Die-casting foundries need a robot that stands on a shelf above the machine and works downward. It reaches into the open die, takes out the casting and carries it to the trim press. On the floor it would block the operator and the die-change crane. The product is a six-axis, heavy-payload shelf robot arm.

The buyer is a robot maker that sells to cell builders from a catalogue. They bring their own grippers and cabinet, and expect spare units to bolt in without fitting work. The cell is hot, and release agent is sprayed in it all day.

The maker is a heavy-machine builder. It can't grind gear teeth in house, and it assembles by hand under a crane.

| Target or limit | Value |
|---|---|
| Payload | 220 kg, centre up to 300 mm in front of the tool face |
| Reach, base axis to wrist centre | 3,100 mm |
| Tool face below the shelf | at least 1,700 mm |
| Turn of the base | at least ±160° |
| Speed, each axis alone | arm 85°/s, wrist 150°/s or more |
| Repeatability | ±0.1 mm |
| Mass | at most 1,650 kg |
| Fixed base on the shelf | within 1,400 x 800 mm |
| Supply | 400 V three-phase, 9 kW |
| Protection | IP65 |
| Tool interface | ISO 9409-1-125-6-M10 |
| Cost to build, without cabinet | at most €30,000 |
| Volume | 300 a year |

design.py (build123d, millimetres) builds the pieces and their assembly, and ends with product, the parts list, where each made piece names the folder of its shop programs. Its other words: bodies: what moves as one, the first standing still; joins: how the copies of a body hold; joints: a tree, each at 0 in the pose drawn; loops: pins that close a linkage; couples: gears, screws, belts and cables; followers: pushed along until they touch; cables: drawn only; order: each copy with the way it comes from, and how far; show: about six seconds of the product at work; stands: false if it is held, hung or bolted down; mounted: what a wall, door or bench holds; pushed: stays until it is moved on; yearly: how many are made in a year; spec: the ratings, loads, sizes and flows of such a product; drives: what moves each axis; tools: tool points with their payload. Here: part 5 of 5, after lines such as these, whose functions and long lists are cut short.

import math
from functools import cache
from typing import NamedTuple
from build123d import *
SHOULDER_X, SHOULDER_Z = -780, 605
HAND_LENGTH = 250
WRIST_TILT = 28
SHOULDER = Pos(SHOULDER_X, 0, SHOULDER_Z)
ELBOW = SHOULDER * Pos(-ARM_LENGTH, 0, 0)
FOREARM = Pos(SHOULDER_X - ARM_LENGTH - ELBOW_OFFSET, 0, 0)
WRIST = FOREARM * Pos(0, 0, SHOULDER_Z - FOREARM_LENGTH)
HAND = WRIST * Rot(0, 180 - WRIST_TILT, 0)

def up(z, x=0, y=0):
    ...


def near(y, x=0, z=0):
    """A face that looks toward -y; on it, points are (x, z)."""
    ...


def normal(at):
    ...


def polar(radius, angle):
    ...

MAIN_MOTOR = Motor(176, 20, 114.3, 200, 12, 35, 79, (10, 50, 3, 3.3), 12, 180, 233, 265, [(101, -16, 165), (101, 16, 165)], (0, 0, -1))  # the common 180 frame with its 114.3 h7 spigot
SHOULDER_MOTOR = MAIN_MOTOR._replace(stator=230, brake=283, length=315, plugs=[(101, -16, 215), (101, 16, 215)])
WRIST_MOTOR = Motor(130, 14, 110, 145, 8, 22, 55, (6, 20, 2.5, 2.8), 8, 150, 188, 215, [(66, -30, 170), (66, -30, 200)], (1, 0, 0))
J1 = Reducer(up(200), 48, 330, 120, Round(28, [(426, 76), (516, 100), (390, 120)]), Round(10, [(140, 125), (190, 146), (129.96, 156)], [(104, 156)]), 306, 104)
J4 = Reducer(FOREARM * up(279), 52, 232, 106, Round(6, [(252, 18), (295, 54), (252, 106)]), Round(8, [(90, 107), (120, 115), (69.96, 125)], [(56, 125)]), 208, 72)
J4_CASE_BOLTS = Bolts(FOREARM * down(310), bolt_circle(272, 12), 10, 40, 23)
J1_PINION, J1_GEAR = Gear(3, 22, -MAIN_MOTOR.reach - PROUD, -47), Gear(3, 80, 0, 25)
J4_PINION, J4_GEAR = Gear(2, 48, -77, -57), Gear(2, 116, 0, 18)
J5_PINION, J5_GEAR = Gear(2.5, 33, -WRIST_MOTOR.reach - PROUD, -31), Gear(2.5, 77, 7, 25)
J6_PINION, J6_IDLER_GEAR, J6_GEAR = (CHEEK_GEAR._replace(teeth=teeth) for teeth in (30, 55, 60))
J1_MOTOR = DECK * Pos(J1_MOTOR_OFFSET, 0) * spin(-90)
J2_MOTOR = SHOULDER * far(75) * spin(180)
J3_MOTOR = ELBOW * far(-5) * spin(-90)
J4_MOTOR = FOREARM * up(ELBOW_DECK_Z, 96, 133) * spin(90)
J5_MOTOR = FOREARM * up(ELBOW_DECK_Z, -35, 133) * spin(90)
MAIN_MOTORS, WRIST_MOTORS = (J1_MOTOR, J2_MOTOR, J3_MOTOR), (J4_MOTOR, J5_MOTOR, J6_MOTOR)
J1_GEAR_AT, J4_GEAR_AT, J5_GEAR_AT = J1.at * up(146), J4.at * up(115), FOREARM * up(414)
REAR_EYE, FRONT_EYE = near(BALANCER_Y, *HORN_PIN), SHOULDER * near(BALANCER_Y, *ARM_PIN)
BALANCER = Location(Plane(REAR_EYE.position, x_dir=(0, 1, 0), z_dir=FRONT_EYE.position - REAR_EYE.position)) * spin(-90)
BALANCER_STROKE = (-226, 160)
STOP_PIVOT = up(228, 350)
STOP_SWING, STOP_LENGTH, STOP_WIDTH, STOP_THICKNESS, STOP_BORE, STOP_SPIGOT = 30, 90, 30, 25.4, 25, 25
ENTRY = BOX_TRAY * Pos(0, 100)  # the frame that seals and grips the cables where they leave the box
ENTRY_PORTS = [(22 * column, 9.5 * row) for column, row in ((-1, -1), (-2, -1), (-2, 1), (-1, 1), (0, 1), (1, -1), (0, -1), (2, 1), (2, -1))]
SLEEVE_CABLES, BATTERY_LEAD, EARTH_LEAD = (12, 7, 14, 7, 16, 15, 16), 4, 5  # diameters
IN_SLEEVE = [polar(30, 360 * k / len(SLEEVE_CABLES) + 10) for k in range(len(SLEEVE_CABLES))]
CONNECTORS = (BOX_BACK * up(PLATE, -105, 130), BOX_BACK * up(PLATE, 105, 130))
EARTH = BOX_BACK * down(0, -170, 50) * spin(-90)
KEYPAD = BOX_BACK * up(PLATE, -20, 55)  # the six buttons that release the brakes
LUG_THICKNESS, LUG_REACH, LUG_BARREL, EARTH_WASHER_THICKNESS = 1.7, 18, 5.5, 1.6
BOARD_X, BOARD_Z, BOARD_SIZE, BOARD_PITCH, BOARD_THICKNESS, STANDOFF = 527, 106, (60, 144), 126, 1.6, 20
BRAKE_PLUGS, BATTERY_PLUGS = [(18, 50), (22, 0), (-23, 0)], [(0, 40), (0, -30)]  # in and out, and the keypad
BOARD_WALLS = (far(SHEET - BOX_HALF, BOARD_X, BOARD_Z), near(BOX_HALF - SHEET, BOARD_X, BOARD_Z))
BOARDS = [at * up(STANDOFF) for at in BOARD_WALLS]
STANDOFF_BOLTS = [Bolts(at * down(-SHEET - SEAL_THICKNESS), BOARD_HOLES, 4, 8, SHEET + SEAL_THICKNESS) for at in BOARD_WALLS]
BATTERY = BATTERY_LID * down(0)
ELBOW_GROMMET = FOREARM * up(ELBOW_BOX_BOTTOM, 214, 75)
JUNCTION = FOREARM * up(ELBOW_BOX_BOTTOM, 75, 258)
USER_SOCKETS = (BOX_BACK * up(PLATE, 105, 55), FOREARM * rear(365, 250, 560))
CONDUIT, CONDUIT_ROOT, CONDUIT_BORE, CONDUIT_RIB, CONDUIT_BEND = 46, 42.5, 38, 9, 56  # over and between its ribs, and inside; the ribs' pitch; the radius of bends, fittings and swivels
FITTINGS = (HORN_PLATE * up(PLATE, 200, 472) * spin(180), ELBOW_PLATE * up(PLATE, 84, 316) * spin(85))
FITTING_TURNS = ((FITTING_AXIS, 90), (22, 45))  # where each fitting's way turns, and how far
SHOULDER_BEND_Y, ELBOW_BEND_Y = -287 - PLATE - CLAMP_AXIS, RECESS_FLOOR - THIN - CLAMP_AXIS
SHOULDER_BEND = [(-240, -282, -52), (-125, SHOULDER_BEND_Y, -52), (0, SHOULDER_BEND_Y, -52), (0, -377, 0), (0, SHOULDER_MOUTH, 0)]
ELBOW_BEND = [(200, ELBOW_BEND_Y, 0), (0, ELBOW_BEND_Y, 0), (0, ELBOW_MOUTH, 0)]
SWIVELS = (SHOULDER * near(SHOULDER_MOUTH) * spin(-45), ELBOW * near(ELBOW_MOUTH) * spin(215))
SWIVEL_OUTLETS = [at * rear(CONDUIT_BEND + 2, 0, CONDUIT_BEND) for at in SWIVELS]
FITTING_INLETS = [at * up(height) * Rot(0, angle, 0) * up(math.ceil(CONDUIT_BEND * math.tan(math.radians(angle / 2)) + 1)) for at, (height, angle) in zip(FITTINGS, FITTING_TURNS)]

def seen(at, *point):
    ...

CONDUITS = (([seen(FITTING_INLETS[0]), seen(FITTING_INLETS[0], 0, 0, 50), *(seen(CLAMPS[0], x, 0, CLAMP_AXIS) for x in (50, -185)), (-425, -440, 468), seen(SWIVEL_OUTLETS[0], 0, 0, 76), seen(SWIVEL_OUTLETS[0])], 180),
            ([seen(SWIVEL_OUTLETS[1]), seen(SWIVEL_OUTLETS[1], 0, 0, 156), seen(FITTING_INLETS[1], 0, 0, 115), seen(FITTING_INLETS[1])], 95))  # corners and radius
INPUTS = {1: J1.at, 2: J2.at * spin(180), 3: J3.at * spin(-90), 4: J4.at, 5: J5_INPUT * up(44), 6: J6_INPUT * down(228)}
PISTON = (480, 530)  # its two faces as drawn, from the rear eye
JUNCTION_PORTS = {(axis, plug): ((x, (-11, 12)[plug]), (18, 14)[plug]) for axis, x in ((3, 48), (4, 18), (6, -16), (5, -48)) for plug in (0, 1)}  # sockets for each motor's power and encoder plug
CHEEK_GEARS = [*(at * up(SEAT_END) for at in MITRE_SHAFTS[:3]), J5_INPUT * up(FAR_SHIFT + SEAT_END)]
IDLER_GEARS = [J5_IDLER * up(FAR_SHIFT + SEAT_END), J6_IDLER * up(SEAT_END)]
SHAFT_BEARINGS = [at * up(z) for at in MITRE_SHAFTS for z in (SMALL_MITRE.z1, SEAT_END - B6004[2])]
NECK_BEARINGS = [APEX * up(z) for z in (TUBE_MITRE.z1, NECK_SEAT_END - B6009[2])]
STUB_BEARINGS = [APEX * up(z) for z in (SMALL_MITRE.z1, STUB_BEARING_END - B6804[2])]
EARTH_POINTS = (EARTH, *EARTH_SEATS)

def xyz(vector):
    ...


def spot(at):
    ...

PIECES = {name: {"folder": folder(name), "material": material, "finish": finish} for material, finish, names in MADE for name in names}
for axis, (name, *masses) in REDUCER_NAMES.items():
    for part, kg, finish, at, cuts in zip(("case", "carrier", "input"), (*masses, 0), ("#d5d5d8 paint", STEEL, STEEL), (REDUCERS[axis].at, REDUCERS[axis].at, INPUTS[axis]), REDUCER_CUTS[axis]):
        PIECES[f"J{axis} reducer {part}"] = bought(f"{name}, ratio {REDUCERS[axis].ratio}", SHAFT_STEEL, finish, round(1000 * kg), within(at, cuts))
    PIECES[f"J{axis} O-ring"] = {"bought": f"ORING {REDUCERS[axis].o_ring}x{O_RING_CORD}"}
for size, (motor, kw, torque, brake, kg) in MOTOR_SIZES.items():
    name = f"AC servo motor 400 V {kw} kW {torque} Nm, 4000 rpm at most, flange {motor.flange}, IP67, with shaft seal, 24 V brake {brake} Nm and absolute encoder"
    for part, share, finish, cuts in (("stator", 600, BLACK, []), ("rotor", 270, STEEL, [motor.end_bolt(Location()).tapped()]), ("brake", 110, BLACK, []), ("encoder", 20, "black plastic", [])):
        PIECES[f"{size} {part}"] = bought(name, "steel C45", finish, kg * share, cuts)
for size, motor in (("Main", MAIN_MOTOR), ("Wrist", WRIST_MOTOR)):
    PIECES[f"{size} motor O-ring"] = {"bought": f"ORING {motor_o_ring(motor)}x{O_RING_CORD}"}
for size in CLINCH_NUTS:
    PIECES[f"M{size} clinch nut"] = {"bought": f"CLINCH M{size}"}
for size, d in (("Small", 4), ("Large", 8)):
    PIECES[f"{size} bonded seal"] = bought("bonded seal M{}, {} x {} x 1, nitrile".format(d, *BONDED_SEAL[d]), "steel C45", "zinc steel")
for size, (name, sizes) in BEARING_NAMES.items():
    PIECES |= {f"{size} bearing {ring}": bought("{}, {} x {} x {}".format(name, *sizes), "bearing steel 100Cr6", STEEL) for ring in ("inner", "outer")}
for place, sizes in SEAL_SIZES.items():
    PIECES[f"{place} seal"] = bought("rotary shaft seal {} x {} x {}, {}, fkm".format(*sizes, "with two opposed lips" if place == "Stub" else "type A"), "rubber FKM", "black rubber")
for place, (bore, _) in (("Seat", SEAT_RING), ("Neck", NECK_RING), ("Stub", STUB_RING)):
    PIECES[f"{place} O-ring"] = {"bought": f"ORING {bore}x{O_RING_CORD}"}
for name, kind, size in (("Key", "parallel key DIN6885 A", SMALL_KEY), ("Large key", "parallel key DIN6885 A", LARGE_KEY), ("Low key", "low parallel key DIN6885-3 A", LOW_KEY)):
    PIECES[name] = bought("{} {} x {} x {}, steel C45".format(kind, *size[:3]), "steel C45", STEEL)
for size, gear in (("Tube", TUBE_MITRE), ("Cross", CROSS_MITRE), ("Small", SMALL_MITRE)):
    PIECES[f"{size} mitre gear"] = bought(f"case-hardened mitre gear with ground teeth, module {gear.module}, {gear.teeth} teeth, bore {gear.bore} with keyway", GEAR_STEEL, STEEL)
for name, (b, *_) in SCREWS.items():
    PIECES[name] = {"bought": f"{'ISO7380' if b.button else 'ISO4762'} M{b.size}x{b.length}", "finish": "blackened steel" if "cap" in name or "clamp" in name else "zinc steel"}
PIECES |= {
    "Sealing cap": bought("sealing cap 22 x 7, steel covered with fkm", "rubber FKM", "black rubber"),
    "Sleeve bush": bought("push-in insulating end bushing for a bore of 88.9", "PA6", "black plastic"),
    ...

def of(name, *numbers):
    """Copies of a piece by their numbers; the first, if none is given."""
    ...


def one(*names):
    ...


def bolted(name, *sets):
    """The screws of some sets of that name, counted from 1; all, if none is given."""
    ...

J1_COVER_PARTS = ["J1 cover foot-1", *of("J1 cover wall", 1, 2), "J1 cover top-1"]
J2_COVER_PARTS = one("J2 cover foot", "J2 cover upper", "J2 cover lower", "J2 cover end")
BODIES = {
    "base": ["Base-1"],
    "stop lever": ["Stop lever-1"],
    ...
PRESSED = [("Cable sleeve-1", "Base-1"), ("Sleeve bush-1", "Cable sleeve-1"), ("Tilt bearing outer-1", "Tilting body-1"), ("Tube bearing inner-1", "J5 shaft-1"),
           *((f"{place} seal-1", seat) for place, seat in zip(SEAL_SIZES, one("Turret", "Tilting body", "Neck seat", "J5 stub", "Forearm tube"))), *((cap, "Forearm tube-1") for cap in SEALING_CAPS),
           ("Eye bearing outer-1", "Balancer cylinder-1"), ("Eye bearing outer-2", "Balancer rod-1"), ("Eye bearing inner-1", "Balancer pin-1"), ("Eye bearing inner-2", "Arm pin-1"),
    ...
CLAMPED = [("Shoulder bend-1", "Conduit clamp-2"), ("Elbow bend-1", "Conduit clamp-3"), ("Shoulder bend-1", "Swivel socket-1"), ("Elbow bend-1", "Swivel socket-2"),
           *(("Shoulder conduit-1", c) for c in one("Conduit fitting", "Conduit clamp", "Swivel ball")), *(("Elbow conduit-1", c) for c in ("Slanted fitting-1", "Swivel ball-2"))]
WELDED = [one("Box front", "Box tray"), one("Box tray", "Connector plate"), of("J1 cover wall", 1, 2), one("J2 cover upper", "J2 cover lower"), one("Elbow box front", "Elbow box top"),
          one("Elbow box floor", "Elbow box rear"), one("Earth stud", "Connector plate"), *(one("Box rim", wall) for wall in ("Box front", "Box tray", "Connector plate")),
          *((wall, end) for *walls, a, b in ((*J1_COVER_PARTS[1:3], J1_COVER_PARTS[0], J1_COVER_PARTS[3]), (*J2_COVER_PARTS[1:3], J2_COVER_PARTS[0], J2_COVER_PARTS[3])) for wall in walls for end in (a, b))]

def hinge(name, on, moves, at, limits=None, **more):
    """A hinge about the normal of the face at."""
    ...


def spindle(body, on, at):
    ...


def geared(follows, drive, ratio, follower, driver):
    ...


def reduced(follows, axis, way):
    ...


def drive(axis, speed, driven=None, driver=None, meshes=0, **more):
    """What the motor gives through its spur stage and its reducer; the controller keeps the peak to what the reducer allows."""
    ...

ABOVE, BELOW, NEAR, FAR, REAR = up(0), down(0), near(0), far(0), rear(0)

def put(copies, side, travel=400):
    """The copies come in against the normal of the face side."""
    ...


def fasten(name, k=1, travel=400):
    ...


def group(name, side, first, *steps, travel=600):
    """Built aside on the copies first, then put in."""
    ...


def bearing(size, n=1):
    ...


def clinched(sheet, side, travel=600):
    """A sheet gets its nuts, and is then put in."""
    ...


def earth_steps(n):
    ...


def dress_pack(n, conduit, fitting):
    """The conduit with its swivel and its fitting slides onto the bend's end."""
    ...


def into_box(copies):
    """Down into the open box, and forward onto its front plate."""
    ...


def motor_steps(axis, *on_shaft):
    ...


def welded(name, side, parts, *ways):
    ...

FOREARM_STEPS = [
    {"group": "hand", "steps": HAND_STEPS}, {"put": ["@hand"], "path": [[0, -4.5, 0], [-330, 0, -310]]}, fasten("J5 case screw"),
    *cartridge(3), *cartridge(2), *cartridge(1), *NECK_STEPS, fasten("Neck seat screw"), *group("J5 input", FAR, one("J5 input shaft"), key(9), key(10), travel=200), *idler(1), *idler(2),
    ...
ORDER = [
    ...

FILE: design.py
    fasten("J3 carrier screw"), put("Elbow hub cover", NEAR), fasten("Hub cover screw", 2),
    *group("forearm", BELOW, one("Wrist housing"), *FOREARM_STEPS),
    *({"put": [screw], "path": [[0, 0, -120], [*xyz(p), 0]]} for screw, p in zip(bolted("J4 case screw"), ((2 * x, -2 * y) for x, y in J4_CASE_BOLTS.points))),
    *motor_steps(6), *motor_steps(5, "J5 pinion-1", "End washer-8", "End screw-5"), *motor_steps(4, "J4 pinion-1", "End washer-7", "End screw-4"), *motor_steps(3),
    put(of("Eye spacer", 1, 2), NEAR, 150), {"group": "balancer", "steps": [{"put": one("Balancer cylinder", "Balancer rod")}, put(bearing("Eye", 1), NEAR), put(bearing("Eye", 2), NEAR)]},
    {"put": ["@balancer"], "path": [[0, -5, 0], [0, 0, 600]]},
    *(step for n, pin in enumerate(("Balancer pin", "Arm pin"), 1) for step in (*group(f"pin {n}", NEAR, one(pin), put(of("Pin cap", n), NEAR), fasten("End screw", n + 5)), fasten("Pin cap screw", n))),
    *clinched("Shoulder plate-1", NEAR), fasten("Plate screw", 1), {"put": one("Shoulder bend"), "path": [[115, -33, 0], [0, -300, 0]]}, put(["Conduit clamp-2"], NEAR), fasten("Short clamp screw", 1),
    put("Horn plate", NEAR), *dress_pack(1, "Shoulder conduit", "Conduit fitting"), fasten("Long clamp screw", 2), put("Conduit clamp", NEAR), fasten("Long clamp screw", 1),
    {"put": one("Elbow bend"), "path": [[-40, 0, 0], [0, -300, 0]]}, put(["Conduit clamp-3"], NEAR), fasten("Long clamp screw", 3),
    *clinched("Elbow plate-1", NEAR), fasten("Plate screw", 2), *dress_pack(2, "Elbow conduit", "Slanted fitting"), fasten("Short clamp screw", 2),

    *welded("J1 cover", ABOVE, J1_COVER_PARTS, ABOVE, ABOVE, ABOVE), fasten("Motor cover screw", 1, 500), *welded("J2 cover", FAR, J2_COVER_PARTS, FAR, FAR, FAR), fasten("Motor cover screw", 2),
    *welded("elbow hood", ABOVE, one("Elbow box front", "Elbow box top"), ABOVE), fasten("Elbow box screw", 1), fasten("Elbow box screw", 2), *(fasten("Hood screw", n, 30) for n in (1, 2, 3, 4)),
    *group("box", REAR, one("Box front"), put("Box tray", REAR), put("Box rim", REAR, 500), *group("box back", REAR, one("Connector plate"), put("Earth stud", EARTH, 30)), travel=700),
    *map(into_box, (of("Large bonded seal", 1, 2, 3, 4), bolted("Box screw"), one("Cable entry"), bolted("Entry screw"))),
    *(step for n in (1, 2) for step in (put(of("Standoff", 2 * n - 1, 2 * n), BOARD_WALLS[n - 1], 150), put(of("Small bonded seal", 2 * n - 1, 2 * n), STANDOFF_BOLTS[n - 1].at), fasten("Board screw", n),
                                        put(("Brake board", "Battery board")[n - 1], BOARD_WALLS[n - 1], 150), fasten("Board screw", n + 2, 100))),
    put(one("Connector", "Signal connector", "User socket", "Brake keypad"), REAR), fasten("Connector screw", 1), fasten("Connector screw", 2), fasten("Socket screw", 1), fasten("Socket screw", 4), *earth_steps(1),
    put("Lid gasket", ABOVE), put("Box lid", ABOVE), fasten("Lid screw"),
    *group("battery", FAR, one("Battery lid"), put("Battery pack", NEAR), fasten("Battery screw")), fasten("Battery lid screw")]

# ---------------------------------------------------------------- harness
def way(body, corners, bend, origin=Location()):
    """(body, point, direction) along straights through the corners, which are rounded by bend."""
    points = [(origin * Pos(*p)).position for p in corners]
    legs = [b - a for a, b in zip(points, points[1:])]
    reaches = [0, *(bend * math.tan(math.radians(a.get_angle(b)) / 2) for a, b in zip(legs, legs[1:])), 0]
    shares = [min(1, (leg.length - 0.5) / (a + b or 0.1)) for leg, a, b in zip(legs, reaches, reaches[1:])]
    marks = [(points[0], legs[0])]
    for k, (a, b) in enumerate(zip(legs, legs[1:]), 1):
        reach = reaches[k] * min(shares[k - 1:k + 1])
        marks += [(points[k] - a.normalized() * reach, a), (points[k] + b.normalized() * reach, b)]
    return [(body, p, d.normalized()) for p, d in (*marks, (points[-1], legs[-1]))]


def backward(marks):
    return [(body, point, -direction) for body, point, direction in marks[::-1]]


def beside(marks, offset):
    """The same way for one cable of a bundle, which starts offset from its middle."""
    offset, last, shifted = Vector(offset), marks[0][2], []
    for body, point, direction in marks:
        if last.cross(direction).length > 1e-6:
            offset = offset.rotate(Axis((0, 0, 0), last.cross(direction)), last.get_angle(direction))
        shifted.append((body, point + offset, direction))
        last = direction
    return shifted


def cable(d, marks, finish="black rubber"):
    return {"d": d, "finish": finish, "through": [[body, spot(Pos(point)), xyz(direction)] for body, point, direction in marks]}


# From the sleeve the bundle hangs in a loose loop under the base's deck: J1's 180 degrees are taken up in the 1.2 m between the entry frame and the comb.
SLACK_LOOP = way("base", [(0, 0, 170), (0, 0, 62), (-170, 0, 62), (-170, -170, 62), (40, -170, 62), (130, -11, 100), (215, -11, 100)], 80)


def lead_in(k, connector, pin):
    """From a connector through the entry frame, the tunnel and the loop, and up into its place in the sleeve. In the box the signal cables pass over or under the others."""
    port = ENTRY_PORTS[k]
    crossing = [seen(ENTRY, port[0] + ahead, port[1] + math.copysign(40, port[1]), z) for ahead, z in ((90, 240), (10, 110))] if connector else []
    corners = [*(seen(CONNECTORS[connector], *pin, z) for z in (-22, -92)), *crossing, *(seen(ENTRY, *port, z) for z in (50 if connector else 110, -30))]
    return [*way("base", corners, 50), *backward(beside(SLACK_LOOP, IN_SLEEVE[k]))]


def to_j1_motor(place, plug):
    mouth, lane = MAIN_MOTOR.plugs[plug], (-26, -6)[plug]
    side = mouth[1] / 2
    return way("turret", [(*place, 425), (*place, 484 + side), seen(J1_MOTOR, 140 + side, -130 - side, 45), seen(J1_MOTOR, 214 + side, lane, 38), seen(J1_MOTOR, mouth[0], lane, 38),
                          seen(J1_MOTOR, *mouth[:2], 130), seen(J1_MOTOR, *mouth)], 38)


def to_j2_motor(place, plug):
    x, y, z = seen(J2_MOTOR, *SHOULDER_MOTOR.plugs[plug])
    side = 12 * (1 - 2 * plug)
    return way("turret", [(*place, 425), (*place, 485), (-300, side, 485), (-440, side - 20, SHOULDER_Z + side), (SHOULDER_X + 225, side - 20, SHOULDER_Z + side), (SHOULDER_X + 225, 135, SHOULDER_Z + side), (x, 135, z), (x, y, z)], 42)


def junction_port(axis, plug):
    return seen(FOREARM.inverse() * JUNCTION, *JUNCTION_PORTS[axis, plug][0], 58)


def to_wrist_motor(axis, plug):
    mouth, (x, y, z) = seen(FOREARM.inverse() * WRIST_MOTORS[axis - 4], *WRIST_MOTOR.plugs[plug]), junction_port(axis, plug)
    return way("elbow", [(x, y, z), (x, y, 470), (mouth[0], y, 570), (mouth[0], y, mouth[2]), mouth], 32, FOREARM)


def to_j3_motor(plug):
    (x, y, z), port = seen(FOREARM.inverse() * J3_MOTOR, *MAIN_MOTOR.plugs[plug]), junction_port(3, plug)
    height = (462, 446)[plug]
    return way("elbow", [port, (*port[:2], height), (x, port[1], height), (x, 105, 422), (x, 105, z), (x, y, z)], 36, FOREARM)


def through_swivel(body, k):
    return way(body, [seen(SWIVELS[k], 0, 0, -0.5), seen(SWIVELS[k], 0, 0, CONDUIT_BEND), seen(SWIVEL_OUTLETS[k])], CONDUIT_BEND)[1:-1]


def through_fitting(body, k, *behind):
    return way(body, [seen(FITTING_INLETS[k]), seen(FITTINGS[k], 0, 0, FITTING_TURNS[k][0]), *behind], CONDUIT_BEND)[1:]


TO_ELBOW_BEND = [*backward(through_fitting("turret", 0, seen(FITTINGS[0], 0, 0, -170))), *way("turret", *CONDUITS[0]), *backward(through_swivel("turret", 0)),
                 *way("arm", [*(seen(SHOULDER, *p) for p in SHOULDER_BEND[::-1]), seen(SHOULDER, -355, -249, -52), seen(ELBOW, 380, ELBOW_BEND_Y, 0), seen(ELBOW, 260, ELBOW_BEND_Y, 0)], CONDUIT_BEND)[1:-1]]
TO_JUNCTION = [*way("arm", [seen(ELBOW, *p) for p in ELBOW_BEND], CONDUIT_BEND)[:-1], *through_swivel("elbow", 1), *way("elbow", *CONDUITS[1]),
               *through_fitting("elbow", 1, seen(FITTINGS[1], 0, 0, -35), seen(FOREARM, 170, -90, 295), seen(FOREARM, 214, -10, 275), seen(ELBOW_GROMMET, 0, 0, -80),
                                seen(ELBOW_GROMMET, 0, 0, 62), seen(JUNCTION, 139, 0, 34), seen(JUNCTION, 60, 0, 34))]


def in_conduit(r, angle):
    x, z = polar(r, angle)
    return beside(TO_ELBOW_BEND + TO_JUNCTION, (x, 0, z))


def trunk(k, connector, pin):
    """One of the three cables that run on to the elbow."""
    place, onward = IN_SLEEVE[k + 4], in_conduit(9.3, (90, 210, 330)[k])
    (x, y, z), (*aside, height) = tuple(onward[0][1]), ((105, -72, 528), (100, -84, 505), (116, -58, 502))[k]
    return [*lead_in(k + 4, connector, pin), *way("turret", [(*place, 425), (*place, height), (*aside, height), (x, y + 45, z), (x, y + 1, z)], 48), *onward]


def from_lug(body, k, *corners):
    return way(body, [*(seen(EARTH_POINTS[k], LUG_REACH + x, 0, EARTH_WASHER_THICKNESS + LUG_BARREL / 2) for x in (0, 20)), *corners], 16)


POWER, GREEN_YELLOW = "#e06a10 rubber", "#9ab820 plastic"

# Electrics. The drives, the 24 V supply, their fuses and the two-channel stop circuit are in the controller's cabinet: a stop takes the torque off and lets the brakes close.
#   Motor rails: 3 x 400 V from one drive each, on Connector-1. On its nine 40 A contacts: J1 and J3, 15 A and 40 A peak (2.5 mm2), and J2, 26 A and for a second 52 A (4 mm2).
#     On nine of its 16 A contacts: J4 to J6, 7 A and for a second 21 A (1.5 mm2)
#   Brake rail: 24 V, 6 x 1 A, from the cabinet's brake outputs, on twelve of its 10 A contacts; a pair in each power cable. The brake board clamps each coil at 40 V, so that it closes at once
#   Release rail: 24 V, 5 A, always on, or from a service battery, on two more 10 A contacts; through the brake board's fuse and the keypad outside the box to each brake
#   Encoder rail: 5 V, 6 x 0.2 A, with one serial pair each, from the drives' encoder inputs, on 24 contacts of Signal connector-1; the encoders also report the windings' heat
#   Backup rail: 3.6 V, 6 x 0.1 mA, from the battery pack through the battery board's fuse and diode to Signal connector-1, and so to each encoder; one more contact reports the battery's voltage
#   User rail: 24 V, 2 A and signals, from User socket-1 through the signal trunk to User socket-2
#   Earth: from Connector-1 to the box's stud and to the base's screw; a core of each power cable earths its motor, and the link that this is bolted to;
#     a lead from the junction block earths the lower arm, and through their saddles both bends
# The trunks are threaded before their contacts are crimped on. They lie loose in the conduits, and twist over the whole way between the comb and the junction block.
CABLES = [
    cable(SLEEVE_CABLES[0], lead_in(0, 0, (-22, -8)) + to_j1_motor(IN_SLEEVE[0], 0), POWER),  # J1 motor and brake
    cable(SLEEVE_CABLES[1], lead_in(1, 1, (-20, -7)) + to_j1_motor(IN_SLEEVE[1], 1)),  # J1 encoder
    cable(SLEEVE_CABLES[2], lead_in(2, 0, (-10, 8)) + to_j2_motor(IN_SLEEVE[2], 0), POWER),  # J2 motor and brake
    cable(SLEEVE_CABLES[3], lead_in(3, 1, (-30, 7)) + to_j2_motor(IN_SLEEVE[3], 1)),  # J2 encoder
    cable(SLEEVE_CABLES[4], trunk(0, 0, (28, 8))),  # J3 and J4 motors and brakes
    cable(SLEEVE_CABLES[5], trunk(1, 0, (14, -8))),  # J5 and J6 motors and brakes
    cable(SLEEVE_CABLES[6], trunk(2, 1, (12, -7))),  # J3 to J6 encoders, and the user's lines
    cable(12, to_j3_motor(0), POWER), cable(7, to_j3_motor(1)),
    *(cable(d, to_wrist_motor(axis, plug), finish) for axis in (4, 5, 6) for plug, (d, finish) in enumerate(((10, POWER), (7, "black rubber")))),
    cable(7, way("elbow", [(135, 268, 366), (240, 290, 366), (305, 290, 470), (305, 293, 560), (351, 255, 560)], 22, FOREARM)),  # user's lines
    cable(7, way("base", [seen(USER_SOCKETS[0], 0, 0, -14), (740, 105, 55), (740, 145, 123), seen(CONNECTORS[1], 40, -7, -22)], 22)),
    cable(BATTERY_LEAD, way("base", [seen(BATTERY, 0, 0, 40), (0, 200, 112), (200, 90, 112), *(seen(ENTRY, *ENTRY_PORTS[7], z) for z in (-60, 70)),
                                     *(seen(BOARDS[1], *BATTERY_PLUGS[0], z) for z in (60, BOARD_THICKNESS))], 15)),  # battery to its board
    cable(6, way("base", [*(seen(BOARDS[1], *BATTERY_PLUGS[1], z) for z in (BOARD_THICKNESS, 60)), (740, 145, 137), seen(CONNECTORS[1], 40, 7, -22)], 20)),  # and on to the encoders
    *(cable(7, way("base", [*(seen(BOARDS[0], *plug, z) for z in (BOARD_THICKNESS, 58)), (740, -105 + y, 137), seen(CONNECTORS[0], y, 7, -22)], 22)) for plug, y in zip(BRAKE_PLUGS, (-44, -32))),  # release rail, and brakes
    cable(7, way("base", [*(seen(BOARDS[0], *BRAKE_PLUGS[2], z) for z in (BOARD_THICKNESS, 58)), (680, -100, 55), seen(KEYPAD, 0, 0, -70), seen(KEYPAD, 0, 0, -14)], 22)),  # keypad
    cable(EARTH_LEAD, from_lug("base", 0, (750, -165, 88), (750, -151, 123), seen(CONNECTORS[0], -46, -7, -22)), GREEN_YELLOW),
    cable(EARTH_LEAD, from_lug("base", 1, *(seen(ENTRY, *ENTRY_PORTS[8], z) for z in (-60, 110)), (720, -50, 100), (760, -59, 123), seen(CONNECTORS[0], 46, -7, -22)), GREEN_YELLOW),
    cable(EARTH_LEAD, from_lug("arm", 2, *(seen(ELBOW, x, y, z) for x, y, z in ((250, -222, -33), (250, -262, -33), (250, -258, 0), (210, -257, 0)))) + in_conduit(14, 270)[len(TO_ELBOW_BEND):], GREEN_YELLOW)]

product = {
    "name": "Six-axis shelf robot, 220 kg, reach 3100",
    "yearly": 300,
    "pieces": PIECES,
    "bodies": BODIES,
    "joins": [*([*pair, "press"] for pair in PRESSED), *([*pair, "weld"] for pair in WELDED), *([*pair, "clamp"] for pair in CLAMPED)],
    "joints": [
        hinge("J1", "base", "turret", J1.at, [-180, 180]),
        hinge("J2", "turret", "arm", SHOULDER * near(-132), [-130, 80]),
        hinge("J3", "arm", "elbow", ELBOW * near(-172), [-180, 80]),
        hinge("J4", "elbow", "forearm", J4.at, [-360, 360]),
        hinge("J5", "forearm", "hand", WRIST * NEAR, [-125 - WRIST_TILT, 125 - WRIST_TILT]),
        hinge("J6", "hand", "flange", HAND * up(HAND_LENGTH), [-360, 360]),
        hinge("stop lever", "base", "stop lever", STOP_PIVOT, [-STOP_SWING, STOP_SWING]),
        hinge("balancer swing", "turret", "balancer cylinder", REAR_EYE),
        {"name": "balancer stroke", "type": "slide", "on": "balancer cylinder", "moves": "balancer rod", "at": spot(BALANCER * up(PISTON[0])), "axis": xyz(normal(BALANCER)), "range": list(BALANCER_STROKE)},
        spindle("J1 input", "turret", J1_GEAR_AT), spindle("J1 rotor", "turret", J1_MOTOR), spindle("J2 rotor", "turret", J2_MOTOR), spindle("J3 rotor", "elbow", J3_MOTOR),
        spindle("J4 input", "elbow", J4_GEAR_AT), spindle("J4 rotor", "elbow", J4_MOTOR), spindle("J5 rotor", "elbow", J5_MOTOR),
        spindle("J5 input", "forearm", INPUTS[5]), spindle("J5 idler", "forearm", IDLER_GEARS[0]), spindle("J5 cross", "forearm", CHEEK_GEARS[0]), spindle("J5 shaft", "forearm", NECK_BEARINGS[0]),
        spindle("J6 input", "hand", SHAFT_BEARINGS[6]), spindle("J6 axle", "forearm", CHEEK_GEARS[2]), spindle("J6 idler", "forearm", IDLER_GEARS[1]), spindle("J6 cross", "forearm", CHEEK_GEARS[1]),
        spindle("J6 shaft", "forearm", STUB_BEARINGS[0])],
    "loops": [{"between": ["balancer rod", "arm"], "at": spot(FRONT_EYE), "axis": xyz(normal(FRONT_EYE))}],
    "followers": [{"joint": "stop lever", "between": ["Stop lever-1", "Turret-1"], "pushed": True}],
    # The wrist is coupled: J4 turns the J5 and J6 trains too, and J5 the J6 train, and the controller cancels this. Each couple names one driver only
    "couples": [
        reduced("J1 input", 1, 1), geared("J1 rotor", "J1 input", -J1_GEAR.teeth / J1_PINION.teeth, "J1 pinion-1", "J1 gear-1"),
        reduced("J2 rotor", 2, -1), reduced("J3 rotor", 3, 1),
        reduced("J4 input", 4, -1), geared("J4 rotor", "J4 input", -J4_GEAR.teeth / J4_PINION.teeth, "J4 pinion-1", "J4 gear-1"),
        reduced("J5 input", 5, -1), geared("J5 idler", "J5 input", -1, "Idler gear-1", "Cheek gear-2"), geared("J5 cross", "J5 idler", -1, "Cheek gear-1", "Idler gear-1"),
        geared("J5 shaft", "J5 cross", -1, "Tube mitre gear-1", "Cross mitre gear-1"), geared("J5 rotor", "J5 shaft", -J5_GEAR.teeth / J5_PINION.teeth, "J5 pinion-1", "J5 gear-1"),
        reduced("J6 input", 6, 1), geared("J6 axle", "J6 input", -1, "Small mitre gear-3", "Small mitre gear-4"), geared("J6 idler", "J6 axle", -J6_GEAR.teeth / J6_IDLER_GEAR.teeth, "J6 idler gear-1", "J6 gear-1"),
        geared("J6 cross", "J6 idler", -J6_IDLER_GEAR.teeth / J6_PINION.teeth, "J6 pinion-1", "J6 idler gear-1"), geared("J6 shaft", "J6 cross", -1, "Small mitre gear-1", "Small mitre gear-2")],
    # Stretched out level with 220 kg, weight asks 13.5 kN m of J2, and the balancer takes 6.6. With the load's centre 300 off the flange, the drive is left 7.8 kN m at its worst pose: 90 % of its rating.
    "drives": [drive(1, 118, J1_GEAR, J1_PINION, 1), drive(2, 112), drive(3, 89), drive(4, 177, J4_GEAR, J4_PINION, 1), drive(5, 169, J5_GEAR, J5_PINION, 4, **{"with": "J4"}),
               drive(6, 277, J6_GEAR, J6_PINION, 4, **{"with": "J4"})],  # the J6 motor turns with J5 as well
    "tools": [{"on": "Tool flange-1", "at": spot(HAND * up(HAND_LENGTH)), "payload_kg": 220}],
    "cables": CABLES,
    "order": ORDER,
    "show": [{"move": {"J2": 25, "J3": -20, "J5": -35}, "seconds": 1.2}, {"move": {"J4": 90, "J6": 180}, "seconds": 1}, {"move": {"J2": -45, "J3": -25, "J5": 30}, "seconds": 1.2},
             {"move": {"J1": 100, "J4": -90, "J6": -180}, "seconds": 1.6}, {"move": {"J1": 0, "J2": 0, "J3": 0, "J4": 0, "J5": 0, "J6": 0}, "seconds": 1.6}],
    "stands": False,
    "mounted": ["Base-1"],
    # The hoods and the base only shed splashes; the box, the gear rooms, motors, plugs and battery are sealed each by itself.
    # Liquid sealant closes the faces of reducer cases, oval covers and neck, and the tapped holes that go through a wall; it is not drawn
    "spec": {"grams": 1470000, "volts": 400, "watts": 9000, "ip": 65, "mates": [["Tool flange-1", "PCD 125"]],
             "loads": [{"on": "Tool flange-1", "newtons": 2160, "way": [0, 0, -1], "at": spot(HAND * up(HAND_LENGTH))}]}}
